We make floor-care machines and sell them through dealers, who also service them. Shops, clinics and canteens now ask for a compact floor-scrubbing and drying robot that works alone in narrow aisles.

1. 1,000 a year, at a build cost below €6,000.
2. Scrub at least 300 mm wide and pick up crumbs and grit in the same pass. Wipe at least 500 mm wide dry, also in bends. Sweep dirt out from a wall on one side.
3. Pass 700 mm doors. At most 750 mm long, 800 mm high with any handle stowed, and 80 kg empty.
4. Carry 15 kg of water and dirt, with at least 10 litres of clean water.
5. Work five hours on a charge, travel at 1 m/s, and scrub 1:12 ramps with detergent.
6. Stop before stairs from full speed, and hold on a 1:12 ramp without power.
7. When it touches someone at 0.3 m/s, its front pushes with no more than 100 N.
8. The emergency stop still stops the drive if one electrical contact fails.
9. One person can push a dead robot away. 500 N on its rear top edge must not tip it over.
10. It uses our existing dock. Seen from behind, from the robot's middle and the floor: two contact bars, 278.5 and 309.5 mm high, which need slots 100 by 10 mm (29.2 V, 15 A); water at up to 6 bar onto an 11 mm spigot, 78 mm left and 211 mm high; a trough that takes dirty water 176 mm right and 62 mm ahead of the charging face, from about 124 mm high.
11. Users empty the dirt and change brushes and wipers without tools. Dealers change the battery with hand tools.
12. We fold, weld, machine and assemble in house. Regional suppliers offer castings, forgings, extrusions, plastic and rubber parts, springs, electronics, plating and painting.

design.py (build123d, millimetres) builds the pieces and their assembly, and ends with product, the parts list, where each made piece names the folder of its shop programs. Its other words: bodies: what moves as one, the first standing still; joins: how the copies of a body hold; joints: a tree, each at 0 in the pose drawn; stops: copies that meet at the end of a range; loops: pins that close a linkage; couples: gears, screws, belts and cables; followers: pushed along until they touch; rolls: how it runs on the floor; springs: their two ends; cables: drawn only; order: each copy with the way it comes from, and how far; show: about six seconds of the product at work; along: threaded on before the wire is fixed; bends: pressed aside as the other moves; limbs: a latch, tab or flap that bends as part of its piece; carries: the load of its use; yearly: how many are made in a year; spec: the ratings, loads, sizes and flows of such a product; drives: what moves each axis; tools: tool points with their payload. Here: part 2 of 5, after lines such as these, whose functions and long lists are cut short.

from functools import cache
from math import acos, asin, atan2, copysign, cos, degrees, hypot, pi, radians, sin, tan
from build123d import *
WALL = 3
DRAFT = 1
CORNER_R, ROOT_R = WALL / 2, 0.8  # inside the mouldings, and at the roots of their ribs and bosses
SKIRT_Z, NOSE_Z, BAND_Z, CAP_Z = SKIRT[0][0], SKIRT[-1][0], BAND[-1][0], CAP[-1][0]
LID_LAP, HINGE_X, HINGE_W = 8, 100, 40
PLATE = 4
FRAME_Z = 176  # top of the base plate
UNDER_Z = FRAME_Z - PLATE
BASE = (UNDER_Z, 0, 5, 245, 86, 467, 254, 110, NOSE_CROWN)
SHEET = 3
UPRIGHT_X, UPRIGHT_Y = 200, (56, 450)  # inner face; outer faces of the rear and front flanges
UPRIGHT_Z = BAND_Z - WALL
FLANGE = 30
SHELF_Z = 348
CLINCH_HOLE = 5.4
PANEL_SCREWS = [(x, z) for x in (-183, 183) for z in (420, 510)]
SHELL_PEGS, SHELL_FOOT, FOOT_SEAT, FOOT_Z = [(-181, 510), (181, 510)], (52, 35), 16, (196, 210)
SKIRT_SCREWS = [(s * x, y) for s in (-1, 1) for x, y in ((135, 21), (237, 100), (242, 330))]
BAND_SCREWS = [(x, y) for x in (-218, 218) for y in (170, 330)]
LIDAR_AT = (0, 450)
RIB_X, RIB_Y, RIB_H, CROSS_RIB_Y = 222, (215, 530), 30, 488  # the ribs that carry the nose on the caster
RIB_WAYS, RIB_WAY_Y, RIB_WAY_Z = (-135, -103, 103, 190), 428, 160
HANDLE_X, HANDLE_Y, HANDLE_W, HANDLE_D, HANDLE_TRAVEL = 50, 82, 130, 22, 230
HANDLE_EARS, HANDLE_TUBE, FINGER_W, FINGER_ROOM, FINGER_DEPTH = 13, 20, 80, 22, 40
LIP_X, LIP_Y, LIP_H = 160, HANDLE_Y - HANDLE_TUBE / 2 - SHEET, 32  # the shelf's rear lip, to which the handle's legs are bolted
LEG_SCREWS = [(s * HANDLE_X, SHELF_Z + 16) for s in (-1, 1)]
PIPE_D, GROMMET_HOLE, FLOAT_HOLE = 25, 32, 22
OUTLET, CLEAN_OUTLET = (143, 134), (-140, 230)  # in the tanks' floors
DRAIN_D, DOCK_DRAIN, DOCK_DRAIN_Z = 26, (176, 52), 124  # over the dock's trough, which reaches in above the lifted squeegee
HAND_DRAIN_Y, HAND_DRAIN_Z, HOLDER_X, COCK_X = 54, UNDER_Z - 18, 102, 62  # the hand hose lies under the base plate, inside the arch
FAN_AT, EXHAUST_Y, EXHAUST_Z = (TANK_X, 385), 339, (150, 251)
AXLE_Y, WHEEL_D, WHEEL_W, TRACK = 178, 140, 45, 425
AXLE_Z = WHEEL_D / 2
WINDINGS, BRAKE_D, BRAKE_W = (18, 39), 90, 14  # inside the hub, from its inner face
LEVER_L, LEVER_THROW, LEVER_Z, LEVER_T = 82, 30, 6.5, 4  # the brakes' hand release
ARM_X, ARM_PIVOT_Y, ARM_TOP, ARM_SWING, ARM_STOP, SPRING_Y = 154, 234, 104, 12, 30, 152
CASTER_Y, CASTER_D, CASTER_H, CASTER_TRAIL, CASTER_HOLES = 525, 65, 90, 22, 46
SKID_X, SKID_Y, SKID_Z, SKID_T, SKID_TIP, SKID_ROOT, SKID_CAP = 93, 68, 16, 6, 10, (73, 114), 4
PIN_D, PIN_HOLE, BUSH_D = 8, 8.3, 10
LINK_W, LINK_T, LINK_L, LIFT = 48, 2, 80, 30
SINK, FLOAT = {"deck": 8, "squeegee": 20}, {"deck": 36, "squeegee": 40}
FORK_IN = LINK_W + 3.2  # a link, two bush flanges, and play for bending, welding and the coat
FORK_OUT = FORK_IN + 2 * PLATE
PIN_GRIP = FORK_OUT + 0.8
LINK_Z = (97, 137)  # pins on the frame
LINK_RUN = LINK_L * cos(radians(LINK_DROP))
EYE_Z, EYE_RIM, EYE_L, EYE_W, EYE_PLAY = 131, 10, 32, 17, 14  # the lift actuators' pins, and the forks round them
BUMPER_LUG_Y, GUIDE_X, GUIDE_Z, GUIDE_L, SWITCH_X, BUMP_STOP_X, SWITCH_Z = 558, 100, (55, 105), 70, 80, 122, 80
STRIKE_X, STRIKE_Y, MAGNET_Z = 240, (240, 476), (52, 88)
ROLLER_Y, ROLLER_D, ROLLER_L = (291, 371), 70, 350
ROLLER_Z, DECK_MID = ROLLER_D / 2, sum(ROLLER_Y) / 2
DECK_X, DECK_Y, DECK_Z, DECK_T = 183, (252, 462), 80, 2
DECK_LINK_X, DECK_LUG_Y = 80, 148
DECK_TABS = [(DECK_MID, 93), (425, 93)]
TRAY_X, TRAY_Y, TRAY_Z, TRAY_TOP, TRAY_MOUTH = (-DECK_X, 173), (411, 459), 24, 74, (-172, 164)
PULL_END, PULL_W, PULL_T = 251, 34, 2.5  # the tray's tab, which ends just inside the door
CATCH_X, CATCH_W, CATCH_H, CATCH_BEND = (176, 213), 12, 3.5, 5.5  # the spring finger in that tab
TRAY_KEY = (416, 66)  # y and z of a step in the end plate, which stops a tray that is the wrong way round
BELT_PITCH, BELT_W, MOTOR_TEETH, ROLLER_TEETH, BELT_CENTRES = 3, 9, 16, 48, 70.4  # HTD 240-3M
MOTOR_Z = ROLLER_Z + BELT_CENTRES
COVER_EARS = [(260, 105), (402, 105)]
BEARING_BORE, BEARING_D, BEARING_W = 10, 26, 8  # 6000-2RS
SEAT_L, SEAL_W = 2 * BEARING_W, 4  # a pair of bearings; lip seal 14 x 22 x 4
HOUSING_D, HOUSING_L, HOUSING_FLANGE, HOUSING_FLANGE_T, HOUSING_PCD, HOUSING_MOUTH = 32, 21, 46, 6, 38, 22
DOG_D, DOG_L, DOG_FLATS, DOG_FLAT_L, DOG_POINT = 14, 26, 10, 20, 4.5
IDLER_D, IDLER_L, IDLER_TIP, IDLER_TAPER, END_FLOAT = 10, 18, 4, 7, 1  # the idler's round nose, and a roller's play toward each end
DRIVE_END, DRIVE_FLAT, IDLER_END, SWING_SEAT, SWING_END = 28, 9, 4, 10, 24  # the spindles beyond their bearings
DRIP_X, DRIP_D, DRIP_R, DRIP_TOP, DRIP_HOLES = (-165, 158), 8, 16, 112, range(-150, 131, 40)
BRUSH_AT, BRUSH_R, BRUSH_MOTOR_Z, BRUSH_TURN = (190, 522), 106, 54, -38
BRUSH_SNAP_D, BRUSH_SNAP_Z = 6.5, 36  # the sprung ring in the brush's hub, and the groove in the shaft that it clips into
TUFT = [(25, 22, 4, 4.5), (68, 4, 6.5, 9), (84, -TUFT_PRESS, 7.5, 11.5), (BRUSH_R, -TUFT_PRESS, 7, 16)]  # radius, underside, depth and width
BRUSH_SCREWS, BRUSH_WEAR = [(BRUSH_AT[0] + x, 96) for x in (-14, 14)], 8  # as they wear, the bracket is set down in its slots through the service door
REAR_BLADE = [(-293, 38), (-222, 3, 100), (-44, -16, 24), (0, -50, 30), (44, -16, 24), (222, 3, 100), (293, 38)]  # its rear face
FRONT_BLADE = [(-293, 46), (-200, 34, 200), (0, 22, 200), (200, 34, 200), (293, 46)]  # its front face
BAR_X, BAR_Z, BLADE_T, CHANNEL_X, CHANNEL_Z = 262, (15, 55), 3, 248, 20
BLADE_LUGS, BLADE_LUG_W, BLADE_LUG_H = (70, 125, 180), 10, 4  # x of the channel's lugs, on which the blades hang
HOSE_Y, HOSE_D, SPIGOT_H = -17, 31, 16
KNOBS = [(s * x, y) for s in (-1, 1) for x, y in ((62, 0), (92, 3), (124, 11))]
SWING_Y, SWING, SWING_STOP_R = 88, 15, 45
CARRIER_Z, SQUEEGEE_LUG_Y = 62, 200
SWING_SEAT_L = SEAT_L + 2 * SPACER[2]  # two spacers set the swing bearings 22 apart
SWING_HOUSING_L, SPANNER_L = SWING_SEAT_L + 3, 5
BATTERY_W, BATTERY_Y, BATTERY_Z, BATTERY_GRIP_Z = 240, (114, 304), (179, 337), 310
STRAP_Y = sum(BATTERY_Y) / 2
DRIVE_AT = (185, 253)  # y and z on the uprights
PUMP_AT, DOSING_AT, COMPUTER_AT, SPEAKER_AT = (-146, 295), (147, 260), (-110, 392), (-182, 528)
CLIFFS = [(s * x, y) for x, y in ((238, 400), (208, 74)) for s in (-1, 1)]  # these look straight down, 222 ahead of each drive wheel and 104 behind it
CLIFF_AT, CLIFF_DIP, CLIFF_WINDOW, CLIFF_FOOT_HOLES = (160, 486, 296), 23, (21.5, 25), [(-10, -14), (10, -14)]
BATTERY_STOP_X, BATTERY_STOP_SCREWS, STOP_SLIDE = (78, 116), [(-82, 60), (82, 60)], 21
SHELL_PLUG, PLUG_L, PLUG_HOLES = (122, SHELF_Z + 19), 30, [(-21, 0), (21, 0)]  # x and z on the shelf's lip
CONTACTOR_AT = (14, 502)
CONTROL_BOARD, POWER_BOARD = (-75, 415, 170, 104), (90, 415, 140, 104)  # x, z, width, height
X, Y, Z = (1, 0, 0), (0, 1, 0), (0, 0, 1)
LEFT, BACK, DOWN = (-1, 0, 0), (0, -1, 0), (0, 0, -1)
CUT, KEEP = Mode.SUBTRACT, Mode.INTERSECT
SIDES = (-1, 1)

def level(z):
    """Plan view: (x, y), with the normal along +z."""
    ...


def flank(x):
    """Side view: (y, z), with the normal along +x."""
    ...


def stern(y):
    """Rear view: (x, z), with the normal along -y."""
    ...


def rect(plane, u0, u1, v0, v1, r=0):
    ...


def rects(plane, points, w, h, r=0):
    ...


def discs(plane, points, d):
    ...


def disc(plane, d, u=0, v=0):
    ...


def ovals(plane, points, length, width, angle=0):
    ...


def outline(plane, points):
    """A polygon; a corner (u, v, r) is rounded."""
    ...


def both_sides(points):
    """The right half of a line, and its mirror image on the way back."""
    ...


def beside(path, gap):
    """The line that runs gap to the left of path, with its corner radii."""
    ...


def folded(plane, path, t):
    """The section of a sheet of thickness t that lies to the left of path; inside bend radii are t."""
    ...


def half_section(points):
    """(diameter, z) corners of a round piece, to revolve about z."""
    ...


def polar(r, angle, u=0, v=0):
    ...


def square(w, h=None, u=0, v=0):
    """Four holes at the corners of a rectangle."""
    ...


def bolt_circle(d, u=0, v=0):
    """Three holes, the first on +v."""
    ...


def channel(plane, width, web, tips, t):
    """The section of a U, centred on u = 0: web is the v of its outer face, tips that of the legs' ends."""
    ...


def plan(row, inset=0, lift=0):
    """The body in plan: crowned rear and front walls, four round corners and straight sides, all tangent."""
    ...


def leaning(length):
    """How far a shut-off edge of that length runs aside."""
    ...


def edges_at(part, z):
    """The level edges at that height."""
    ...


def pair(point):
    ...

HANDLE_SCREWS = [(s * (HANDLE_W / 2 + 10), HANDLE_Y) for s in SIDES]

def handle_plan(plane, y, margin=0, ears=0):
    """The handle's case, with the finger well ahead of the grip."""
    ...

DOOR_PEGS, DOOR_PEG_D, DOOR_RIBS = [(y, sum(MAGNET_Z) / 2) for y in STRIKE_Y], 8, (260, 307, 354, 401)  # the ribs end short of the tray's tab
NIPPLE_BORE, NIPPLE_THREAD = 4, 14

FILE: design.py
NIPPLE_NOSE = [(9, 12), (11, 11), (11, 3), (17, 3), (18, 2.5), (18, 0)]
ELBOW_Y, ELBOW_LEG, UNION_L, CHECK_L = 27, 22, 30, 28  # push-in fittings for 8 mm tube
NIPPLE_TAIL = [(7, -30), (8, -28.5), (8, -NIPPLE_THREAD), (10.4, -NIPPLE_THREAD), (12, 0.8 - NIPPLE_THREAD), (12, 0)]  # M12 x 1


def make_fill_nipple():
    with BuildPart() as p:
        revolve(half_section([(NIPPLE_BORE, NIPPLE_NOSE[0][1]), *NIPPLE_NOSE, *NIPPLE_TAIL[::-1], (NIPPLE_BORE, NIPPLE_TAIL[0][1])]))
    return p.part


def make_stop_switch():
    with BuildPart() as p:
        revolve(half_section([(0, 14), (22, 14), (24, 4), (28, 3), (28, 0), (22, 0), (22, -44), (0, -44)]))
    return p.part


def make_stop_button():
    with BuildPart() as p:
        revolve(half_section([(0, 29), (29, 28, 4), (29, 19), (18, 17), (18, 14), (0, 14)]))
    return p.part


def make_key_switch():
    with BuildPart() as p:
        revolve(half_section([(0, 3), (21, 3), (23, 2), (23, 0), (19, 0), (19, -30), (0, -30)]))
        extrude(rects(level(3), [(0, 0)], 2, 9), -10, mode=CUT)
    return p.part


def make_release_button():
    with BuildPart() as p:
        revolve(half_section([(0, 2.5), (14, 2.5), (14, 1.5), (15, 1.5), (15, 3), (21, 3), (23, 2), (23, 0), (19, 0), (19, -30), (0, -30)]))
    return p.part


def make_charging_socket():
    """For a cable charger, away from the dock; its flap is shut."""
    with BuildPart() as p:
        revolve(half_section([(0, 3.5), (23, 3.5), (24, 2), (28, 2), (28, 0), (22, 0), (22, -32), (0, -32)]))
        extrude(rects(level(2.5), [(0, -12)], 8, 4, 1), 1)
    return p.part


def hinge_half(way):
    """A torque hinge about x; way is 1 for the fixed leaf with the pin, -1 for the lid's leaf."""
    with BuildPart() as p:
        extrude(rect(level(-WALL), -HINGE_W / 2, HINGE_W / 2, way * 3.4, way * 18), 1.5)
        for x, length in ((-20, 10), (10, 10)) if way > 0 else ((-9.9, 19.8),):
            extrude(disc(flank(x), 5.8), length)
            extrude(rect(level(0.2 - WALL), x, x + length, 0, way * 4), 1.3)
        extrude(disc(flank(-20), 2.5), HINGE_W, mode=Mode.ADD if way > 0 else CUT)
        extrude(discs(level(-WALL), pair((12, way * 13)), 3.3), 2, mode=CUT)
    return p.part


HANDLE_LEG, HANDLE_RIM = 298, 2.5


def make_handle_case():
    legs = pair((HANDLE_X, 0))
    with BuildPart() as p:
        extrude(discs(level(0), legs, HANDLE_TUBE), SHELF_Z - CAP_Z)
        chamfer(p.edges().group_by(Axis.Z)[0], SHEET)
        extrude(handle_plan(level(0), 0, 3, HANDLE_EARS), HANDLE_RIM)
        extrude(handle_plan(level(0), 0), -FINGER_DEPTH - 2)
        extrude(rects(level(0), [(0, 0)], HANDLE_W, HANDLE_D, 4), -56)
        extrude(rect(level(HANDLE_RIM), -FINGER_W / 2, FINGER_W / 2, 2 - HANDLE_D / 2, HANDLE_D / 2 - 2 + FINGER_ROOM, 3), -FINGER_DEPTH - HANDLE_RIM, mode=CUT)
        extrude(discs(stern(0), moved(LEG_SCREWS, (0, -CAP_Z)), 6), HANDLE_TUBE, both=True, mode=CUT)
        extrude(rects(level(HANDLE_RIM), [(0, 0)], HANDLE_W - 4, HANDLE_D - 3, 3), -16 - HANDLE_RIM, mode=CUT)
        extrude(discs(level(0), legs, 16.2), -HANDLE_LEG, mode=CUT)
        extrude(discs(level(-HANDLE_LEG), legs, 18.2), HANDLE_TRAVEL + 15, mode=CUT)
        extrude(discs(level(0), [(x, 0) for x, _ in HANDLE_SCREWS], 3.3), HANDLE_RIM, mode=CUT)
    return p.part


def make_handle_grip():
    legs = pair((HANDLE_X, 0))
    with BuildPart() as p:
        extrude(rects(level(WALL), [(0, 0)], HANDLE_W - 5, HANDLE_D - 4, 3), -18)
        extrude(ovals(level(WALL), [(0, 0)], 30, 10), -1, mode=CUT)  # release button
        extrude(discs(level(-10), legs, 16), 10 - HANDLE_LEG)
        extrude(discs(level(-HANDLE_LEG), legs, 18), 15)
    return p.part


# ================================================================ Frame
def cheeks(x):
    """The lower x of the two lugs of a fork whose middle is at x."""
    return x - FORK_OUT / 2, x + FORK_IN / 2


TAB_W, RIB_TABS = 14, (290, 440)
SIDE_RIBS = (-RIB_X - PLATE, RIB_X)
LINK_FORKS = [(-DECK_LINK_X, DECK_LUG_Y), (DECK_LINK_X, DECK_LUG_Y), (0, SQUEEGEE_LUG_Y)]
LINK_LUGS = [(u, y) for x, y in LINK_FORKS for u in cheeks(x)]
WHEEL_LUGS = [(u, ARM_PIVOT_Y - ARM_STOP / 2) for s in SIDES for u in cheeks(s * ARM_X)]
SKIDS = [(s * SKID_X - SKID_T / 2, sum(SKID_ROOT) / 2) for s in SIDES]
STRIKES, STRIKE_HOLES = [(STRIKE_X, y) for y in STRIKE_Y], [(-28, 0), (-17, 0)]
ACTUATORS = [(0, DECK_MID), (0, SWING_Y)]
ACTUATOR_HOLES = square(92, 24, -19)
FOOT_SCREWS = [(s * 183, y) for s in SIDES for y in (85, 165, 320)]
STRAP_SCREWS = square(BATTERY_W + 32, 36, 0, STRAP_Y)
PUMP_HOLES, DOSING_HOLES, LIDAR_HOLES, CLIFF_HOLES = [(0, -46), (0, 46)], [(-15, 0), (15, 0)], square(34), [(-14, 0), (14, 0)]
DRIVE_HOLES, SOCKET_HOLES, COMPUTER_HOLES, FAN_HOLES = square(162, 70), [(0, -30), (0, 46)], square(100, 76), bolt_circle(84)
SHELF_SCREWS = [(y, SHELF_Z - 20) for y in (95, 250, 405)]
TRAY_SCREWS = [(s * 183, z) for s in SIDES for z in (375, 465)]
CONTACTOR_HOLES = pair((33, 0))
WHEEL_CABLE_WAY, OVERFLOW_WAY = (134, 115), (-176, 54)
SPEAKER_HOLES = [(0, -28), (0, 28)]


def moved(points, to):
    return [(u + to[0], v + to[1]) for u, v in points]


STRIKE_SCREWS = [h for strike in STRIKES for h in moved(STRIKE_HOLES, strike)]
CLIFF_SCREWS = [(x, y + u) for x, y in CLIFFS for u, _ in CLIFF_HOLES]


def board_holes(board):
    return square(board[2] - 10, board[3] - 10) + [(0, -21), (0, 21)] * (board is CONTROL_BOARD)


def make_base_plate():
    top = level(0)
    m4 = SKIRT_SCREWS + FOOT_SCREWS + STRAP_SCREWS + moved(PUMP_HOLES, PUMP_AT) + moved(DOSING_HOLES, DOSING_AT) + moved(ACTUATOR_HOLES, ACTUATORS[0])
    m3 = CLIFF_SCREWS + moved(SPEAKER_HOLES, SPEAKER_AT)
    with BuildPart() as p:
        extrude(plan(BASE, 0, -UNDER_Z), -PLATE)
        for points, d in ((m3, 3), (m4, 4), (pair((ARM_X, SPRING_Y)) + BATTERY_STOP_SCREWS, 6)):  # tapped
            extrude(discs(top, points, d), -PLATE, mode=CUT)
        for points, d in ((STRIKE_SCREWS + [(HOLDER_X, HAND_DRAIN_Y)], 4.5), (pair(SHELL_FOOT), 5.5), (moved(LIDAR_HOLES, LIDAR_AT), 3.4), (pair(WHEEL_CABLE_WAY) + [(DRIP_X[1], DECK_MID), OVERFLOW_WAY], 20)):
            extrude(discs(top, points, d), -PLATE, mode=CUT)
        for point, d in ((DOCK_DRAIN, DRAIN_D + 1), ((OUTLET[0] - 1, HAND_DRAIN_Y), DRAIN_D + 4), ((FAN_AT[0], EXHAUST_Y), HOSE_D + 1)):  # hoses
            extrude(disc(top, d, *point), -PLATE, mode=CUT)
        extrude(rects(top, [*ACTUATORS, (0, SWING_Y - STOP_SLIDE)], EYE_W + 3, EYE_L + 3, 2), -PLATE, mode=CUT)
        extrude(rects(top, [(x + PLATE / 2, y) for x, y in LINK_LUGS + WHEEL_LUGS + [(x, y) for x in SIDE_RIBS for y in RIB_TABS]], PLATE + 0.2, TAB_W + 0.2), -PLATE, mode=CUT)
        extrude(rects(top, pair((GUIDE_X, BUMPER_LUG_Y + PLATE / 2)) + [(0, CROSS_RIB_Y + PLATE / 2)], TAB_W + 0.2, PLATE + 0.2), -PLATE, mode=CUT)
        extrude(rects(top, moved(SKIDS, (SKID_T / 2, 0)), SKID_T + 0.2, TAB_W + 0.2), -PLATE, mode=CUT)
        extrude(rects(top, [(-98, 365)], 44, 114, 10), -PLATE, mode=CUT)  # cable way under the nose's back wall
        extrude(rect(top, -24, 24, -10, 26, 8), -PLATE, mode=CUT)  # suction hose
    return p.part


def lug(points, holes=(), t=PLATE):
    """A flat lug that hangs from the base plate by its tab; v = 0 is the plate's underside. holes: (u, height above the floor, d)."""
    with BuildPart() as p:
        extrude(outline(level(0), points), t)
        extrude(rect(level(0), -TAB_W / 2, TAB_W / 2, 0, PLATE - 0.5), t)
        for u, z, d in holes:
            extrude(disc(level(0), d, u, z - UNDER_Z), t, mode=CUT)
    return p.part


def make_link_lug():
    return lug(both_sides([(24, 0), (13, LINK_Z[0] - 13 - UNDER_Z, 10)]), [(0, z, PIN_HOLE) for z in LINK_Z])


def make_wheel_lug():
    low = AXLE_Z - 13 - UNDER_Z
    return lug([(30, 0), (28, low, 10), (-25.5, low, 10), (-25.5, low + 34), (-44, 0)], [(s * ARM_STOP / 2, AXLE_Z, PIN_HOLE) for s in SIDES])


def make_skid():
    rear, front, low = SKID_Y - SKID_TIP / 2, SKID_Y + SKID_TIP / 2, SKID_Z + SKID_CAP - UNDER_Z
    return lug(moved([(SKID_ROOT[0], 0), (rear, low + 14), (rear, low), (front, low), (front, low + 14), (SKID_ROOT[1], 0)], (-SKIDS[0][1], 0)), t=SKID_T)


def make_skid_cap():
    with BuildPart() as p:
        extrude(rects(level(0), [(0, 0)], SKID_T + 4, SKID_TIP + 4, 2), SKID_CAP + 12)
        chamfer(p.edges().group_by(Axis.Z)[0], 1)
        extrude(rects(level(SKID_CAP), [(0, 0)], SKID_T - 0.4, SKID_TIP - 0.4), 12, mode=CUT)
    return p.part


def make_door_strike():
    """The steel angle that the door's magnets hold on to."""
    with BuildPart() as p:
        extrude(folded(stern(0), [(PLATE, MAGNET_Z[0] - 10 - UNDER_Z), (PLATE, 0), (-36, 0)], PLATE), 10, both=True)
        extrude(discs(level(0), STRIKE_HOLES, 4), -PLATE, mode=CUT)
        extrude(disc(flank(0), DOOR_PEG_D + 0.8, 0, DOOR_PEGS[0][1] - UNDER_Z), PLATE, mode=CUT)
    return p.part


def make_shell_foot():
    """It is screwed into the rear shell, and takes a screw from under the base plate."""
    low = FRAME_Z + WALL
    with BuildPart() as p:
        extrude(folded(flank(0), [(FOOT_SEAT, FOOT_Z[1] + 8), (FOOT_SEAT, low), (SHELL_FOOT[1] + 8, low)], PLATE), 10, both=True)
        extrude(discs(stern(FOOT_SEAT), [(0, z) for z in FOOT_Z], 4.8), -PLATE, mode=CUT)
        extrude(disc(level(low), 4, 0, SHELL_FOOT[1]), PLATE, mode=CUT)
    return p.part


def make_bumper_lug():
    """The guides' holes are long, so that the bumper can tilt when it is hit at one end."""
    with BuildPart() as p:
        add(lug(both_sides([(36, 0), (34, GUIDE_Z[0] - 15 - UNDER_Z, 8)]), [(SWITCH_X - GUIDE_X, SWITCH_Z, 12.3)]))
        extrude(ovals(level(0), [(0, z - UNDER_Z) for z in GUIDE_Z], PIN_D + 2.5, PIN_D + 1), PLATE, mode=CUT)
    return p.part


def make_bumper_gusset():
    """It backs the bumper's end stop, from the lug, at u = 0, to the cross rib."""
    rib, low = CROSS_RIB_Y + PLATE - BUMPER_LUG_Y, SWITCH_Z - 32 - UNDER_Z
    with BuildPart() as p:
        extrude(outline(level(0), [(0, 0), (0, low), (-10, low, 4), (rib, -RIB_H), (rib, 0)]), PLATE)
    return p.part


def make_side_rib():
    """v = 0 is the plate's underside; the door's strikes pass through the notches."""
    rear, front = RIB_Y
    with BuildPart() as p:
        extrude(outline(level(0), [(rear, 0), (rear, -10), (rear + 45, -RIB_H, 20), (front - 25, -RIB_H, 10), (front, -10), (front, 0)]), PLATE)
        extrude(rects(level(0), [(y, 0) for y in RIB_TABS], TAB_W, 2 * PLATE - 1), PLATE)
        extrude(rects(level(0), [(y, 0) for y in STRIKE_Y], 22, 2 * PLATE + 3, 1), PLATE, mode=CUT)
        extrude(disc(level(0), 14, RIB_WAY_Y, RIB_WAY_Z - UNDER_Z), PLATE, mode=CUT)
    return p.part


def make_cross_rib():
    """Its tongue carries the side brush."""
    slots = moved(BRUSH_SCREWS, (0, -BRUSH_WEAR / 2 - UNDER_Z))
    with BuildPart() as p:
        add(lug(both_sides([(RIB_X, 0), (RIB_X, -RIB_H)]), [(x, RIB_WAY_Z, 14) for x in RIB_WAYS]))
        extrude(rect(level(0), BRUSH_AT[0] - 26, BRUSH_AT[0] + 26, 8 - RIB_H, slots[0][1] - 16, 6), PLATE)
        extrude(ovals(level(0), slots, BRUSH_WEAR + 5.5, 5.5, 90), PLATE, mode=CUT)
    return p.part


CLIFF_SEAT = Plane((0, *polar(16, 90 - CLIFF_DIP)), LEFT, (0, *polar(1, -CLIFF_DIP)))


def make_cliff_bracket():
    """Its foot lies on two bosses of the front panel, at y = 0; its leg leans forward, so that the sensor looks ahead and down."""
    with BuildPart() as p:
        extrude(folded(flank(0), [(0, -20), (0, 0), polar(23, 90 - CLIFF_DIP)], SHEET), 19, both=True)
        extrude(discs(CLIFF_SEAT, CLIFF_HOLES, 3), -SHEET, mode=CUT)
        extrude(discs(stern(0), CLIFF_FOOT_HOLES, 3.3), SHEET, mode=CUT)
    return p.part


def make_caster_bracket():
    with BuildPart() as p:
        extrude(channel(stern(0), 96, 0, UNDER_Z - CASTER_H, PLATE), 33, both=True)
        extrude(discs(level(0), square(CASTER_HOLES), 6.6), PLATE, mode=CUT)
    return p.part


def make_brush_bracket():
    """The motor stands on its foot, at z = 0; two hand screws clamp its leg to the cross rib's tongue."""
    leg, screws = CROSS_RIB_Y + PLATE - BRUSH_AT[1], moved(BRUSH_SCREWS, (-BRUSH_AT[0], -BRUSH_MOTOR_Z))
    with BuildPart() as p:
        extrude(folded(flank(0), [(leg, screws[0][1] + 20), (leg, -PLATE), (20, -PLATE)], PLATE), 22, both=True)
        fillet(p.edges().filter_by(Axis.Z).group_by(Axis.Y)[-1], 8)
        extrude(disc(level(0), 12.5), -PLATE, mode=CUT)
        extrude(discs(level(0), square(22), 3.4), -PLATE, mode=CUT)
        extrude(discs(stern(leg), screws, 5), -PLATE, mode=CUT)
    return p.part


def upright(side):
    """A side wall of the frame with its foot, its top flange and the flanges for the shells; side is 1 on the right."""
    inner, outer, tip = UPRIGHT_X, UPRIGHT_X + SHEET, UPRIGHT_X - FLANGE
    rear, front, low, high = UPRIGHT_Y[0] + 8, UPRIGHT_Y[1] - 8, FRAME_Z + 8, UPRIGHT_Z - 8
    with BuildPart() as p:
        extrude(outline(flank(inner), [(rear, low), (342, low), (342, 255), (front, 312), (front, 560), (390, high), (110, high), (rear, 560)]), SHEET)
        extrude(folded(stern(70), [(tip, FRAME_Z), (outer, FRAME_Z), (outer, low)], SHEET), -265)
        extrude(folded(stern(150), [(outer, high), (outer, UPRIGHT_Z - SHEET), (outer + 24, UPRIGHT_Z - SHEET)], SHEET), -200)
        extrude(folded(level(490), [(tip - 2, UPRIGHT_Y[0]), (outer, UPRIGHT_Y[0]), (outer, rear)], SHEET), 40)
        extrude(folded(level(358), [(outer, front), (outer, UPRIGHT_Y[1]), (tip, UPRIGHT_Y[1])], SHEET), 168)
        extrude(rects(flank(inner), [(178, 470), (328, 470)], 110, 170, 20), SHEET, mode=CUT)
        extrude(discs(flank(inner), SHELF_SCREWS, 4.8), SHEET, mode=CUT)
        extrude(discs(flank(inner), moved(DRIVE_HOLES, DRIVE_AT), CLINCH_HOLE), SHEET, mode=CUT)
        extrude(discs(level(FRAME_Z), FOOT_SCREWS, 4.8), SHEET, mode=CUT)
        extrude(discs(level(UPRIGHT_Z), BAND_SCREWS, CLINCH_HOLE), -SHEET, mode=CUT)
        extrude(discs(stern(UPRIGHT_Y[0]), SHELL_PEGS, 14), -SHEET, mode=CUT)
        extrude(discs(stern(UPRIGHT_Y[1]), TRAY_SCREWS + PANEL_SCREWS, CLINCH_HOLE), SHEET, mode=CUT)
        if side < 0:
            mirror(about=Plane.YZ, mode=Mode.REPLACE)
    return p.part


def make_left_upright():
    return upright(-1)


def make_right_upright():
    return upright(1)


UNDER_SHELF = moved(FAN_HOLES, FAN_AT) + moved(COMPUTER_HOLES, COMPUTER_AT) + moved(SOCKET_HOLES, OUTLET) + moved(SOCKET_HOLES, CLEAN_OUTLET)


def make_shelf():
    """It has no opening over the battery."""
    rear, lip = LIP_Y + 9, stern(LIP_Y)
    with BuildPart() as p:
        extrude(channel(stern(rear), 2 * UPRIGHT_X, 0, -FLANGE, SHEET), rear + 7 - UPRIGHT_Y[1])
        extrude(folded(flank(0), [(LIP_Y, LIP_H), (LIP_Y, -SHEET), (rear, -SHEET)], SHEET), LIP_X, both=True)
        extrude(discs(flank(0), moved(SHELF_SCREWS, (0, -SHELF_Z)), CLINCH_HOLE), UPRIGHT_X, both=True, mode=CUT)
        for points, d in ((LEG_SCREWS, 6.6), (moved(PLUG_HOLES, SHELL_PLUG), 3)):
            extrude(discs(lip, moved(points, (0, -SHELF_Z)), d), -SHEET, mode=CUT)
        for points, d in ((UNDER_SHELF, 4.5), ([OUTLET, CLEAN_OUTLET], PIPE_D + 2), ([FAN_AT], 42)):
            extrude(discs(level(0), points, d), -SHEET, mode=CUT)
    return p.part


def make_battery_tray():
    """The battery slides in on it from behind, up to the lip; the strap's screws go through its wings."""
    half = (BATTERY_Y[1] - BATTERY_Y[0]) / 2 + SHEET
    with BuildPart() as p:
        extrude(folded(flank(0), [(-half, 0), (half, 0), (half, 20)], SHEET), 50, both=True)
        extrude(rects(level(0), [(0, 0)], BATTERY_W + 50, 60, 4), SHEET)
        extrude(discs(level(0), moved(STRAP_SCREWS, (0, -STRAP_Y)), 4.5), SHEET, mode=CUT)
    return p.part


def make_battery_stop():
    """It is pushed up to the battery and held by two screws behind the shelf's edge. The squeegee's actuator stands on it, and comes out with it."""
    (inner, outer), (x, y), front = BATTERY_STOP_X, BATTERY_STOP_SCREWS[1], BATTERY_Y[0]
    with BuildPart() as p:
        extrude(outline(level(0), both_sides([(x - 12, y + 6, 2), (x - 12, y - 8, 4), (x + 12, y - 8, 4), (x + 12, y + 20, 2), (outer, y + 20, 4), (outer, front - 12), (inner - 4, front - 12), (inner - 4, front - 5, 2)])), SHEET)
        for s in SIDES:
            extrude(folded(flank(s * inner), [(front - 12, 0), (front, 0), (front, 30)], SHEET), s * (outer - inner))
        extrude(ovals(level(0), BATTERY_STOP_SCREWS, 8.6, 6.6, 90), SHEET, mode=CUT)
        extrude(ovals(level(0), [(0, SWING_Y - 20)], 58, 18, 90), SHEET, mode=CUT)
        extrude(discs(level(0), moved(ACTUATOR_HOLES, ACTUATORS[1]), 4), SHEET, mode=CUT)
    return p.part


def make_battery_strap():
    """The hoop that guides the battery and keeps it down."""
    x, top = BATTERY_W / 2 + 0.6, BATTERY_Z[1] - BATTERY_Z[0] + 1
    with BuildPart() as p:
        extrude(folded(stern(0), [(-x - 25, 0), (-x, 0), (-x, top), (x, top), (x, 0), (x + 25, 0)], 2), 30, both=True)
        extrude(discs(level(0), moved(STRAP_SCREWS, (0, -STRAP_Y)), 5), 2, mode=CUT)
    return p.part


TRAY_T = 2
STANDOFFS = [h for board in (CONTROL_BOARD, POWER_BOARD) for h in moved(board_holes(board), board)]


def make_electronics_tray():
    """Its upper lip is an eave over the boards."""
    with BuildPart() as p:
        extrude(folded(flank(0), [(22, 528), (0, 528), (0, 352), (10, 352)], TRAY_T), 166, both=True)
        extrude(rects(stern(0), [(0, z) for z in sorted({z for _, z in TRAY_SCREWS})], 388, 24, 3), -TRAY_T)
        for points, d in ((TRAY_SCREWS, 4.5), (STANDOFFS, 4.2), (moved(CONTACTOR_HOLES, CONTACTOR_AT), CLINCH_HOLE)):
            extrude(discs(stern(0), points, d), -TRAY_T, mode=CUT)
    return p.part


# ================================================================ Running gear
def flatted(plane, d, flats, u=0):
    """A round with two flats, above and below."""
    with BuildSketch(plane) as s:
        with Locations((u, 0)):
            Circle(d / 2)
            Rectangle(d, flats, mode=KEEP)
    return s.sketch


def make_wheel_arm():
    """The pivot is the origin. A pin in the oversize hole ends the travel both ways; the spring keeps the arm on its lower stop, so the ride height is the same full and empty."""
    with BuildPart() as p:
        extrude(channel(stern(13), LINK_W, ARM_TOP - AXLE_Z, -20, PLATE), ARM_PIVOT_Y - SPRING_Y + 31)
        extrude(disc(flank(0), BUSH_D), LINK_W, both=True, mode=CUT)
        extrude(disc(flank(0), PIN_D + 4 * ARM_STOP * sin(radians(ARM_SWING / 4)), *polar(ARM_STOP, 180 + ARM_SWING / 2)), LINK_W, both=True, mode=CUT)
        extrude(flatted(flank(0), 16.2, 14.2, AXLE_Y - ARM_PIVOT_Y), LINK_W, both=True, mode=CUT)
        extrude(disc(level(0), 6, 0, SPRING_Y - ARM_PIVOT_Y), ARM_TOP, mode=CUT)
    return p.part


HUB_IN = (TRACK - WHEEL_W - LINK_W) / 2 - ARM_X  # from the arm's outer face to the wheel


def lever_keys(d, angle):
    """Two opposite sectors, which end the lever's throw."""
    with BuildSketch(level(LEVER_Z)) as s:
        for middle in (90, 270):
            Polygon(*[polar(r, middle + side * angle / 2) for r, side in ((5, -1), (d, -1), (d, 1), (5, 1))], align=None)
        Circle(d / 2, mode=KEEP)
    return s.sketch


def make_hub_stator():
    near, far = (HUB_IN + z for z in WINDINGS)
    with BuildPart() as p:
        revolve(half_section([(0, 0), (26, 0), (26, LEVER_Z), (22, LEVER_Z), (22, LEVER_Z + LEVER_T), (26, LEVER_Z + LEVER_T), (26, HUB_IN - 0.1),
                              (17, HUB_IN - 0.1), (17, near), (98, near), (98, far), (17, far), (17, HUB_IN + 42), (0, HUB_IN + 42)]))
        extrude(lever_keys(26, LEVER_THROW), LEVER_T)
        extrude(flatted(level(0), 16, 14), -16)  # M16 x 1.5
        extrude(disc(level(-16), 7), 20, mode=CUT)  # the cable's way
    return p.part


def make_hub_brake():
    """Springs clamp its disc, which turns with the wheel, whenever its coil has no current."""
    with BuildPart() as p:
        extrude(disc(level(HUB_IN + WINDINGS[0]), BRAKE_D), -BRAKE_W)
        extrude(disc(level(HUB_IN + WINDINGS[0]), 17), -BRAKE_W, mode=CUT)
    return p.part


def make_brake_lever():
    """It points back into the rear arch. Pulled up, its cam holds the brake off without current and latches, and a switch in the hub keeps the servo drive from running."""
    with BuildPart() as p:
        with BuildSketch(level(LEVER_Z + 0.1)):
            Circle(17)
            SlotCenterPoint((LEVER_L / 2, 0), (LEVER_L, 0), 10)
            Circle(11.05, mode=CUT)
        extrude(amount=LEVER_T - 0.2)
        extrude(disc(level(LEVER_Z + 0.1), 10, LEVER_L), -12)
        extrude(lever_keys(26.2, 2 * LEVER_THROW), LEVER_T, mode=CUT)
    return p.part


def make_hub_rotor():
    with BuildPart() as p:
        extrude(disc(level(HUB_IN), 116), WHEEL_W)
        extrude(disc(level(HUB_IN), 17.1), 42.1, mode=CUT)
        extrude(disc(level(HUB_IN + WINDINGS[1] + 0.1), 99), WINDINGS[0] - WINDINGS[1] - BRAKE_W - 0.2, mode=CUT)
        extrude(disc(level(HUB_IN + WHEEL_W), 90), -1.5, mode=CUT)
    return p.part


def make_tyre():
    with BuildPart() as p:
        revolve(half_section([(116, HUB_IN), (WHEEL_D, HUB_IN, 6), (WHEEL_D, HUB_IN + WHEEL_W, 6), (116, HUB_IN + WHEEL_W)]))
        for z in (HUB_IN + 13, HUB_IN + WHEEL_W - 16):
            revolve(half_section([(WHEEL_D - 5, z), (WHEEL_D + 1, z), (WHEEL_D + 1, z + 3), (WHEEL_D - 5, z + 3)]), mode=CUT)
    return p.part


def make_buffer():
    with BuildPart() as p:
        revolve(half_section([(0, -6), (6, -6), (6, 0), (22, 0), (18, 26, 3), (0, 26)]))
    return p.part


def make_caster_plate():
    with BuildPart() as p:
        extrude(rects(level(0), [(0, 0)], 60, 60, 6), -3)
        extrude(disc(level(0), 46), -10)
        revolve(half_section([(0, -10), (12, -10), (12, -18.1), (20, -18.1), (20, -20), (0, -20)]))
        extrude(discs(level(0), square(CASTER_HOLES), 6.6), -3, mode=CUT)
    return p.part


def make_caster_fork():
    axle = (-CASTER_TRAIL, CASTER_D / 2 - CASTER_H)
    with BuildPart() as p:
        extrude(outline(flank(0), [(15, -14), (-16, -14), (axle[0] - 10, axle[1] - 9, 6), (axle[0] + 7, axle[1] - 9, 6)]), 15.5, both=True)
        extrude(rect(level(-18), -12.7, 12.7, -50, 50), -60, mode=CUT)
        extrude(disc(level(-10.05), 46), -7.95)
        extrude(disc(level(-10), 12.1), -8, mode=CUT)
        extrude(disc(flank(0), 8, *axle), 17, both=True)
    return p.part


def small_wheel(d, w, bore):
    with BuildPart() as p:
        revolve(half_section([(bore, -w / 2), (d, -w / 2, 4), (d, w / 2, 4), (bore, w / 2)]))
    return p.part


# ================================================================ Lifts
def make_link():
    """From the frame's pin, the origin, along +y."""
    with BuildPart() as p:
        extrude(channel(stern(-10), LINK_W, 15, -10, LINK_T), -LINK_L - 20)
        fillet(p.edges().filter_by(Axis.X).group_by(Axis.Z)[0], 8)
        extrude(discs(flank(0), [(0, 0), (LINK_L, 0)], BUSH_D), LINK_W, both=True, mode=CUT)
    return p.part


PIN_HEAD_D, PIN_HEAD_H, PIN_GROOVE_D, PIN_GROOVE_W, PIN_L = 12, 3, 7, 0.95, PIN_GRIP + 4  # groove for DIN 6799 7
PIN_BLANK = [(0, PIN_HEAD_H), (PIN_HEAD_D - 1, PIN_HEAD_H), (PIN_HEAD_D, PIN_HEAD_H - 0.5), (PIN_HEAD_D, 0), (PIN_D, 0), (PIN_D, 0.8 - PIN_L), (PIN_D - 1, -PIN_L), (0, -PIN_L)]


def make_pin():
    with BuildPart() as p:
        revolve(half_section(PIN_BLANK))
        with Locations((0, 0, -PIN_GRIP - PIN_GROOVE_W)):
            add(ring(PIN_GROOVE_D, PIN_HEAD_D, PIN_GROOVE_W), mode=CUT)
    return p.part


def make_bush():
    with BuildPart() as p:
        revolve(half_section([(PIN_D + 0.08, 1), (15, 1), (15, 0), (BUSH_D + 0.05, 0), (BUSH_D + 0.05, -3.5), (BUSH_D - 0.6, -4), (PIN_D + 0.08, -4)]))
    return p.part

def float_slot(plane, top, length):
    """The deck or squeegee hangs on its actuator's pin by this slot's upper end, and floats once it stands on the floor."""
    return ovals(plane, [(0, top - length / 2)], length + PIN_D + 0.1, PIN_HOLE, 90)


def make_actuator_case():
    with BuildPart() as p:
        extrude(rect(level(0), -71, 33, -19, 19, 4), 4)
        extrude(rects(level(0), [(0, 0)], 34, 34, 6), 84)
        extrude(disc(level(0), 36, -37), 84)
        extrude(rect(level(84), -57, 19, -19, 19, 12), 24)
        extrude(disc(level(0), 16.1), 45 + LIFT, mode=CUT)
        extrude(discs(level(0), ACTUATOR_HOLES, 4.5), 4, mode=CUT)
    return p.part


def make_actuator_rod():
    """The fork, which is greased, lets the pin follow the links' arc, and slides off it rearward."""
    eye = EYE_Z - FRAME_Z
    with BuildPart() as p:
        extrude(disc(level(45), 16), eye + EYE_RIM - 1 - 45)
        extrude(rects(flank(0), [(0, eye)], EYE_L, 2 * EYE_RIM, 3), EYE_W / 2, both=True)
        extrude(ovals(flank(0), [(EYE_L / 2, eye)], PIN_D + EYE_PLAY + EYE_L, PIN_D + 0.1), EYE_W, both=True, mode=CUT)
    return p.part


# ================================================================ Brush deck
def make_deck_hood():
    """Over the rollers and the debris tray."""
    rear, front = DECK_Y
    with BuildPart() as p:
        extrude(folded(flank(0), [(front, TRAY_Z + 3), (front, DECK_Z), (rear, DECK_Z), (rear, 14)], DECK_T), DECK_X, both=True)
        for y, z in DECK_TABS:
            extrude(rects(level(DECK_Z), pair((DECK_X, y)), 12, 33), -DECK_T, mode=CUT)
            extrude(channel(stern(y), 2 * DECK_X, DECK_Z - DECK_T, z + 10, DECK_T), 14, both=True)
        extrude(discs(flank(0), DECK_TABS, CLINCH_HOLE), DECK_X, both=True, mode=CUT)
        extrude(rects(level(DECK_Z), [(x + PLATE / 2, DECK_MID) for x in cheeks(0)], PLATE + 0.2, TAB_W + 0.2), -DECK_T, mode=CUT)
        extrude(rect(level(DECK_Z), DRIP_X[1] - DRIP_R - 2, DRIP_X[1] + 5, DECK_MID - 4.5, DECK_MID + 4.5, 2), -DECK_T, mode=CUT)
    return p.part


def make_tray_rail():
    """The debris tray slides in it; its front leg laps the hood."""
    rear, front = TRAY_Y[0] - DECK_T - 1, DECK_Y[1] + DECK_T
    with BuildPart() as p:
        extrude(folded(flank(0), [(rear, TRAY_Z + 12), (rear, TRAY_Z - DECK_T), (front, TRAY_Z - DECK_T), (front, TRAY_Z + 15)], DECK_T), DECK_X, both=True)
    return p.part


def make_deck_bracket():
    """Its web lies on y = 0, against the hood's rear wall."""
    pin = DECK_LUG_Y + LINK_RUN - DECK_Y[0]
    with BuildPart() as p:
        extrude(channel(level(40), FORK_OUT, 0, pin - 13, PLATE), LINK_Z[1] - LIFT / 2 + 13 - 40)
        extrude(discs(flank(0), [(pin, z - LIFT / 2) for z in LINK_Z], PIN_HOLE), FORK_OUT, both=True, mode=CUT)
    return p.part


def make_lift_bracket():
    """One of the two cheeks that stand in the hood by their tabs; v = 0 is the hood's top."""
    eye = EYE_Z - DECK_Z
    with BuildPart() as p:
        extrude(outline(level(0), both_sides([(26, 0), (13, eye + EYE_RIM, 8)])), PLATE)
        extrude(rect(level(0), -TAB_W / 2, TAB_W / 2, 0, 0.5 - DECK_T), PLATE)
        extrude(float_slot(level(0), eye, FLOAT["deck"]), PLATE, mode=CUT)
    return p.part


HOUSING_SCREWS = [h for y in ROLLER_Y for h in bolt_circle(HOUSING_PCD, y, ROLLER_Z)]
MOTOR_SCREWS = [h for y in ROLLER_Y for h in square(31, 31, y, MOTOR_Z)]  # NEMA 17


def deck_plate(points):
    with BuildPart() as p:
        extrude(outline(level(0), points), SHEET)
        extrude(discs(level(0), [(y, ROLLER_Z) for y in ROLLER_Y], HOUSING_MOUTH), SHEET, mode=CUT)
        extrude(discs(level(0), HOUSING_SCREWS + DECK_TABS, 4.5), SHEET, mode=CUT)
    return p.part


def make_motor_plate():
    with BuildPart() as p:
        add(deck_plate([(DECK_Y[0], 8, 8), (400, 8), (DECK_Y[1], 20, 4), (DECK_Y[1], 103, 8), (408, 130, 8), (DECK_Y[0], 130, 8)]))
        extrude(ovals(level(0), [(y, MOTOR_Z) for y in ROLLER_Y], 25.4, 22.4, 90), SHEET, mode=CUT)
        extrude(ovals(level(0), MOTOR_SCREWS, 6.4, 3.4, 90), SHEET, mode=CUT)  # slots to tension the belts
        extrude(discs(level(0), COVER_EARS, 4), SHEET, mode=CUT)
    return p.part


def make_end_plate():
    return deck_plate([(DECK_Y[0], 8, 8), (408, 8, 8), (408, TRAY_KEY[1]), TRAY_KEY, (TRAY_KEY[0], TRAY_TOP + 1), (448, TRAY_TOP + 1, 4), (448, 104, 8), (300, 104), (DECK_Y[0], DECK_Z, 8)])


def belt_cover_body(inset=0):
    half = [(68, 7.5, 24), (68, 60), (63.5, 80), (63.5, 129, 8)]
    rim = [(DECK_MID + u, *rest) for u, *rest in both_sides(half)]
    with BuildPart() as p:
        loft([outline(level(z), beside([rim[-1], *rim, rim[0]], gap)[1:-1]) for z, gap in ((0, inset), (inset - 30, inset + 0.6))], ruled=True)
        fillet(p.edges().group_by(Axis.Z)[0], 3 - inset)
    return p.part


def make_belt_cover():
    with BuildPart() as p:
        add(belt_cover_body())
        extrude(ovals(level(0), [(DECK_MID, COVER_EARS[0][1])], COVER_EARS[1][0] - COVER_EARS[0][0] + 13, 13), -2.5)
        add(belt_cover_body(2), mode=CUT)
        extrude(discs(level(0), COVER_EARS, 4.5), -3, mode=CUT)
    return p.part


def housing(seat, length):
    """Two bearings lie between its shoulder and the plate that it is screwed to, at z = 0. Its mouth takes a lip seal or a cap."""
    with BuildPart() as p:
        revolve(half_section([(BEARING_D + 1, 0), (HOUSING_FLANGE - 1, 0), (HOUSING_FLANGE, 0.5), (HOUSING_FLANGE, HOUSING_FLANGE_T), (HOUSING_D, HOUSING_FLANGE_T), (HOUSING_D, length - 1), (HOUSING_D - 2, length),
                              (HOUSING_MOUTH + 1, length), (HOUSING_MOUTH, length - 0.5), (HOUSING_MOUTH, seat), (BEARING_D, seat), (BEARING_D, 0.5)]))
        extrude(discs(level(0), bolt_circle(HOUSING_PCD), 4), HOUSING_FLANGE_T, mode=CUT)
    return p.part


def make_bearing_housing():
    return housing(SEAT_L, HOUSING_L)


def make_swing_housing():
    return housing(SWING_SEAT_L, SWING_HOUSING_L)


def make_shaft_seal():
    """Its lip faces the water, at z = 0, and runs on the spindle's collar."""
    with BuildPart() as p:
        revolve(half_section([(DOG_D, 0), (DOG_D, -1), (DOG_D + 1.5, -SEAL_W), (HOUSING_MOUTH + 0.2, -SEAL_W), (HOUSING_MOUTH + 0.2, 0), (19.5, 0), (19.5, -2.5), (17, -2.5), (16, 0)]))
    return p.part


def make_bearing_cap():
    with BuildPart() as p:
        revolve(half_section([(0, 7), (25, 7, 2), (25, 0), (HOUSING_MOUTH + 0.8, 0), (HOUSING_MOUTH + 0.8, -2), (HOUSING_MOUTH - 0.6, -2.7), (19, -2.7), (19, 5.7), (0, 5.7)]))
    return p.part


DOG_END = SEAT_L + DOG_L
COLLAR_END = DOG_END - DOG_FLAT_L
JOURNAL_D = BEARING_BORE + 0.01  # m5
DOG = [(DOG_D - 2, DOG_END), (DOG_D, DOG_END - 1), (DOG_D, SEAT_L)]
IDLER_NOSE = [(IDLER_TIP, COLLAR_END + IDLER_L), (IDLER_D - 0.1, COLLAR_END + IDLER_L - IDLER_TAPER), (IDLER_D - 0.1, COLLAR_END), (DOG_D, COLLAR_END), (DOG_D, SEAT_L)]
SWING_HEAD = [(DOG_D - 2, SWING_HOUSING_L + SPANNER_L), (DOG_D, SWING_HOUSING_L + SPANNER_L - 1), (DOG_D, SWING_SEAT_L)]
DRIVE_TAIL = [(9, -DRIVE_END), (9.98, 0.5 - DRIVE_END), (9.98, -1), (JOURNAL_D, 0)]
IDLER_TAIL = [(9, -IDLER_END), (JOURNAL_D, 0.5 - IDLER_END)]
SWING_TAIL = [(6.4, -SWING_END), (8, 0.8 - SWING_END), (8, -SWING_SEAT), (9, -SWING_SEAT), (JOURNAL_D, 0.5 - SWING_SEAT)]  # M8
IDLER_GROOVE_D, IDLER_GROOVE_W = 8, 1.1  # for DIN 6799 8


def spindle(head, tail, flats=0):
    """A journal for two bearings from z = 0 up to the head, which has two flats of that length."""
    end, seat = head[0][1], head[-1][1]
    with BuildPart() as p:
        revolve(half_section([(0, end), *head, (JOURNAL_D, seat), *tail[::-1], (0, tail[0][1])]))
        if flats:
            extrude(rects(level(end), [(0, s * (DOG_FLATS / 2 + 2)) for s in SIDES], DOG_D, 4), -flats, mode=CUT)
    return p.part


def make_drive_spindle():
    """The dog's chisel point turns the roller's socket into line."""
    ridge, edge = DOG_FLATS / 2 - DOG_POINT, DOG_FLATS / 2
    with BuildPart() as p:
        add(spindle(DOG, DRIVE_TAIL, DOG_FLAT_L))
        for s in SIDES:
            extrude(outline(flank(0), [(s * ridge, DOG_END), (s * edge, DOG_END), (s * edge, DOG_END - DOG_POINT)]), DOG_D, both=True, mode=CUT)
        extrude(rect(level(-DRIVE_END), -5, 5, 4, 6), DRIVE_FLAT, mode=CUT)  # for the pulley's set screw
    return p.part


def make_idler_spindle():
    with BuildPart() as p:
        add(spindle(IDLER_NOSE, IDLER_TAIL))
        with Locations((0, 0, -IDLER_GROOVE_W)):
            add(ring(IDLER_GROOVE_D, DOG_D, IDLER_GROOVE_W), mode=CUT)
    return p.part


def make_swing_spindle():
    return spindle(SWING_HEAD, SWING_TAIL, SPANNER_L)


def make_roller():
    """Twelve rows of nylon bristles on a core, with a ramped socket for the dog at its lower end and a round one for the idler at the other."""
    floor, ramp = DECK_X - COLLAR_END - END_FLOAT, 4
    with BuildPart() as p:
        extrude(disc(level(0), 42), ROLLER_L / 2, both=True)
        with BuildSketch() as rows:
            with PolarLocations(27.5, 12):
                Trapezoid(9, 16, 82, rotation=90)
            Circle(ROLLER_D / 2, mode=KEEP)
        extrude(rows.sketch, ROLLER_L / 2, both=True)
        for s in SIDES:
            extrude(disc(level(s * floor), HOUSING_D + 3), s * COLLAR_END, mode=CUT)
        revolve(half_section([(0, floor), (IDLER_D + 3, floor), (IDLER_D, floor - 3), (IDLER_D, floor - IDLER_L - 1), (0, floor - IDLER_L - 1)]), mode=CUT)
        with BuildPart(mode=CUT):
            extrude(outline(flank(0), both_sides([(DOG_D / 2, -floor), (DOG_FLATS / 2 + 0.1, ramp - floor), (DOG_FLATS / 2 + 0.1, DOG_FLAT_L + 1 - floor)])), DOG_D, both=True)
            extrude(disc(level(-floor), DOG_D + 0.2), DOG_L, mode=KEEP)
    return p.part


def tip_diameter(teeth):
    return teeth * BELT_PITCH / pi - 0.76


BELT_OUT = 8.5  # from the motor plate's inner face to the belt


def pulley(teeth, bore, profile, screw_d, screw_z):
    with BuildPart() as p:
        extrude(disc(level(0.5 - BELT_OUT), tip_diameter(teeth)), -BELT_W - 1)
        extrude(discs(level(0), [polar(tip_diameter(teeth) / 2 - 0.3, 360 * k / teeth) for k in range(teeth)], 1.8), -30, mode=CUT)
        for d, z0, z1 in profile:
            extrude(disc(level(z0), d), z1 - z0)
        extrude(disc(level(0), bore), -30, mode=CUT)
        extrude(disc(stern(0), screw_d, 0, screw_z), -15, mode=CUT)
    return p.part


def make_roller_pulley():
    return pulley(ROLLER_TEETH, BEARING_BORE, [(14, 0, -8), (22, -18, -DRIVE_END)], 4, -23.5)


def make_motor_pulley():
    return pulley(MOTOR_TEETH, 5, [(18, -7, -8), (18, -18, -19), (14, -19, -25)], 3, -22)


def make_belt():
    small, large = tip_diameter(MOTOR_TEETH) / 2, tip_diameter(ROLLER_TEETH) / 2
    lean = degrees(asin((large - small) / BELT_CENTRES))
    with BuildPart() as p:
        for t, mode in ((1.3, Mode.ADD), (0, CUT)):
            extrude(outline(level(-BELT_OUT), both_sides([polar(large + t, lean), polar(small + t, lean, 0, BELT_CENTRES)])), -BELT_W, mode=mode)
            extrude(disc(level(-BELT_OUT), 2 * (large + t)), -BELT_W, mode=mode)
            extrude(disc(level(-BELT_OUT), 2 * (small + t), 0, BELT_CENTRES), -BELT_W, mode=mode)
    return p.part


def make_roller_motor():
    with BuildPart() as p:
        extrude(rects(level(0), [(0, 0)], 42, 42), 81)
        chamfer(p.edges().filter_by(Axis.Z), 3)
        extrude(disc(level(0), 22), -2)
        extrude(disc(level(-2), 5.1), 77, mode=CUT)
        extrude(disc(level(9.9), 22), 55.2, mode=CUT)
        extrude(discs(level(0), square(31), 3), 6, mode=CUT)
    return p.part


def make_roller_rotor():
    with BuildPart() as p:
        extrude(disc(level(-24), 5), 98)
        extrude(disc(level(10), 21), 55)
        extrude(rect(level(-24), -3, 3, 2, 3), 15, mode=CUT)
    return p.part


TRAY_MID = sum(TRAY_Y) / 2


def tray_body(inset=0):
    with BuildPart() as p:
        extrude(rect(level(TRAY_TOP), TRAY_X[0] + inset, TRAY_X[1] - inset, TRAY_Y[0] + inset, TRAY_Y[1] - inset, 6 - inset), TRAY_Z + inset - TRAY_TOP, taper=0.6)
        fillet(p.edges().group_by(Axis.Z)[0], 4 - inset)
    return p.part


def tray_mouth():
    """The opening toward the rollers, and the rebate along that side for the end plate's step."""
    (left, right), sill, top, key = TRAY_MOUTH, TRAY_Z + 30, TRAY_TOP + 1, TRAY_KEY[1] - 2
    with BuildPart() as p:
        extrude(outline(stern(TRAY_Y[0] + 4), [(left + 4, sill), (right - 4, sill), (right, top), (left, top)]), 60)
        extrude(outline(flank(0), [(TRAY_Y[0] - 56, key), (TRAY_KEY[0] + 2, key), (TRAY_KEY[0] + 3, top), (TRAY_Y[0] - 56, top)]), 2 * DECK_X, both=True)
    return p.part


def make_debris_tray():
    """The finger's barb clicks in behind the end plate with about 5 N, and lets go at about 12 N."""
    (tip, root), top = CATCH_X, level(TRAY_TOP)
    with BuildPart() as p:
        add(tray_body())
        extrude(rect(top, TRAY_X[1] - 6, PULL_END, TRAY_MID - PULL_W / 2, TRAY_MID + PULL_W / 2, 5), -PULL_T)
        add(tray_body(2), mode=CUT)
        add(tray_mouth(), mode=CUT)
        extrude(disc(top, 24, PULL_END - 19, TRAY_MID), -PULL_T, mode=CUT)
        extrude(rect(top, tip - 2, root, TRAY_MID - CATCH_W / 2 - 2, TRAY_MID + CATCH_W / 2 + 2), -PULL_T, mode=CUT)
        extrude(rect(top, tip, root, TRAY_MID - CATCH_W / 2, TRAY_MID + CATCH_W / 2), -PULL_T)
        loft([rect(level(TRAY_TOP + z), x0, x1, TRAY_MID - w / 2, TRAY_MID + w / 2) for z, x0, x1, w in ((0, tip, DECK_X + 0.4, CATCH_W), (CATCH_H, DECK_X - 2.6, DECK_X - 2, CATCH_W - 1))])
        extrude(discs(level(TRAY_Z), [(x, TRAY_MID) for x in range(-150, 151, 50)], 3), 2, mode=CUT)
    return p.part


DRIP_Z = DECK_Z - DECK_T - DRIP_D / 2


def piped(corners, bend_r, d, bore):
    """A tube along straight runs with round bends."""
    with BuildPart() as p:
        with BuildLine() as path:
            ends = [Vector(corners[0])]
            for a, b, c in zip(corners, corners[1:], corners[2:]):
                into, out = (Vector(b) - Vector(a)).normalized(), (Vector(c) - Vector(b)).normalized()
                reach = bend_r * tan(radians(into.get_angle(out) / 2))
                Line(ends[-1], Vector(b) - into * reach)
                ends.append(Vector(b) + out * reach)
                TangentArc(Vector(b) - into * reach, ends[-1], tangent=into)
            Line(ends[-1], corners[-1])
        with BuildSketch(Plane(corners[0], z_dir=Vector(corners[1]) - Vector(corners[0]))):
            Circle(d / 2)
            Circle(bore / 2, mode=CUT)
        sweep(path=path.wire())
    return p.part


def make_drip_tube():
    with BuildPart() as p:
        add(piped([(DRIP_X[0], 0, 0), (DRIP_X[1], 0, 0), (DRIP_X[1], 0, DRIP_TOP - DRIP_Z)], DRIP_R, DRIP_D, DRIP_D - 2))
        extrude(discs(level(0), [(x, 0) for x in DRIP_HOLES], 1.5), -DRIP_D, mode=CUT)
    return p.part


def make_drip_plug():
    with BuildPart() as p:
        revolve(half_section([(0, 2), (7.5, 2), (7.5, 0), (DRIP_D - 1.3, 0), (DRIP_D - 1.3, -6), (DRIP_D - 2.4, -8), (0, -8)]))
    return p.part


# ================================================================ Side brush; z = 0 is the floor
def make_side_brush():
    """Three bunches of three tufts. The hub clips onto the shaft, and is pulled off downward by hand."""
    with BuildPart() as tuft:
        loft([ovals(flank(r), [(0, z + depth / 2)], width, depth) for r, z, depth, width in TUFT], ruled=True)
    with BuildPart() as p:
        revolve(half_section([(0, 18), (58, 18), (58, 27), (22, 34), (22, 44), (0, 44)]))  # hub
        with Locations(*[Rot(0, 0, bunch + spread) for bunch in (0, 120, 240) for spread in (-22, 0, 22)]):
            add(tuft.part)
        extrude(flatted(level(30), 8.1, 7.1), 14, mode=CUT)
        with Locations((0, 0, BRUSH_SNAP_Z)):
            add(ring(BRUSH_SNAP_D, 10, 1))
    return p.part


def make_brush_motor():
    with BuildPart() as p:
        revolve(half_section([(8.1, -3), (12, -3), (12, 0), (37, 0), (37, 28), (35, 28), (35, 80), (0, 80), (0, 20.1), (20.2, 20.1), (20.2, 9.9), (8.1, 9.9)]))
        extrude(discs(level(0), square(22), 3), 6, mode=CUT)
    return p.part


def make_brush_shaft():
    with BuildPart() as p:
        revolve(half_section([(0, -10), (8, -10), (8, 10), (20, 10), (20, 20), (0, 20)]))
        extrude(flatted(level(-10), 8, 7), -14)
        with Locations((0, 0, BRUSH_SNAP_Z - BRUSH_MOTOR_Z - 0.05)):
            add(ring(BRUSH_SNAP_D, 9, 1.1), mode=CUT)
    return p.part


# ================================================================ Squeegee
def between_blades(z0, z1, inset, half_span, draft=0.6, corner=0):
    """The room inside the blades' outer faces, less inset at the top; it widens downward by the draft."""
    rear, front = clipped(REAR_BLADE, half_span + 6), clipped(FRONT_BLADE, half_span + 6)
    with BuildPart() as p:
        loft([outline(level(z), beside(rear, gap) + beside(front, -gap)[::-1]) for z, gap in ((z0, inset - (z1 - z0) * tan(radians(draft))), (z1, inset))], ruled=True)
        if corner:
            fillet(edges_at(p, z1).filter_by_position(Axis.X, -half_span, half_span), corner)
    return p.part


def lug_planes(blade):
    """An upright plane on the blade's outer face at the middle of each lug, looking out of the channel."""
    (x0, y0, _), (x1, y1, _) = blade[-3:-1]
    out = -1 if blade is REAR_BLADE else 1
    return [Plane((s * x, y0 + (y1 - y0) * (x - x0) / (x1 - x0), CHANNEL_Z + BLADE_LUG_H / 2), (x1 - x0, s * (y1 - y0), 0), (out * s * (y0 - y1), out * (x1 - x0), 0)) for s in SIDES for x in BLADE_LUGS]


def lug_holes(blade):
    with BuildPart() as p:
        for plane in lug_planes(blade):
            extrude(rects(plane, [(0, 0)], BLADE_LUG_W + 2, BLADE_LUG_H + 0.2), BLADE_T + 1, both=True)
    return p.part


def clipped(path, x):
    """A line that is alike on both sides, cut off at x."""
    (x0, y0, _), (x1, y1) = path[-2:]
    y = y0 + (y1 - y0) * (x - x0) / (x1 - x0)
    return [(-x, y), *path[1:-1], (x, y)]


def bar_ends(x, z):
    return outline(stern(-60), both_sides([(x, z), (x - leaning(BAR_Z[1] + 1 - z), BAR_Z[1] + 1)]))


def make_squeegee_bar():
    low, top = BAR_Z
    with BuildPart() as p:
        add(between_blades(low, top, -WALL, BAR_X))
        add(between_blades(0, top - WALL, 0, BAR_X, corner=CORNER_R), mode=CUT)  # the blades' soft top edges bed into the round corners
        add(between_blades(low - 1, low + 4, 0, BAR_X, 18), mode=CUT)  # lead-in for the blades
        extrude(bar_ends(BAR_X, low - 1), -130, mode=KEEP)
        extrude(disc(level(top), PIPE_D + 1.5, 0, HOSE_Y), SPIGOT_H, taper=0.6)
        fillet(p.edges(Select.LAST).sort_by(Axis.Z)[0], ROOT_R)
        extrude(disc(level(top - WALL), PIPE_D - 3.5, 0, HOSE_Y), SPIGOT_H + WALL + 1, taper=0.6, mode=CUT)
        extrude(discs(level(top), KNOBS, 5.5), -WALL, mode=CUT)
    return p.part


CHANNEL_TOP, BLADE_SQUEEZE = BAR_Z[1] - WALL, 0.45
PICK_UP_Z, END_SEAL_X, END_SEAL_Y, FOAM_T = 10, 250, 29.9, 6


def make_inner_channel():
    """The blades are buttoned on its lugs; the hand screws then draw all three up into the bar, whose walls keep the blades on."""
    with BuildPart() as p:
        add(between_blades(CHANNEL_Z, CHANNEL_TOP, BLADE_T - BLADE_SQUEEZE, CHANNEL_X, corner=CORNER_R + WALL))
        add(between_blades(0, CHANNEL_TOP - WALL, BLADE_T - BLADE_SQUEEZE + WALL, CHANNEL_X, corner=CORNER_R), mode=CUT)
        extrude(bar_ends(CHANNEL_X, CHANNEL_Z - 1), -130, mode=KEEP)
        for plane in lug_planes(REAR_BLADE) + lug_planes(FRONT_BLADE):
            foot = Plane(plane.from_local_coords((0, 0, -2.2)) - Vector(0, 0, BLADE_LUG_H / 2), plane.x_dir, Z)
            extrude(rects(foot, [(0, 0)], BLADE_LUG_W, 4.4), BLADE_LUG_H, taper=DRAFT)
        extrude(discs(level(CHANNEL_TOP - 8), KNOBS, 11), 6, taper=-DRAFT)
        fillet(p.edges(Select.NEW), ROOT_R)
        extrude(discs(level(CHANNEL_TOP), KNOBS, 6), -8, mode=CUT)
        extrude(disc(level(PICK_UP_Z), PIPE_D + 1.5, 0, HOSE_Y), CHANNEL_TOP - 1 - PICK_UP_Z, taper=-0.6)  # the pick-up, which reaches down to the water
        fillet(p.edges(Select.NEW), ROOT_R)
        extrude(disc(level(CHANNEL_TOP), PIPE_D - 2.5, 0, HOSE_Y), PICK_UP_Z - CHANNEL_TOP, taper=0.6, mode=CUT)
    return p.part


def make_end_seal():
    """It shuts the room between the blades, so that the air comes in along the floor."""
    with BuildPart() as p:
        extrude(rect(level(0), -10.5, 10.5, 0, 2 - CHANNEL_TOP, 1), FOAM_T)
    return p.part


def make_rear_blade():
    with BuildPart() as p:
        extrude(outline(level(0), REAR_BLADE + beside(REAR_BLADE, BLADE_T)[::-1]), CHANNEL_TOP)
        add(lug_holes(REAR_BLADE), mode=CUT)
    return p.part
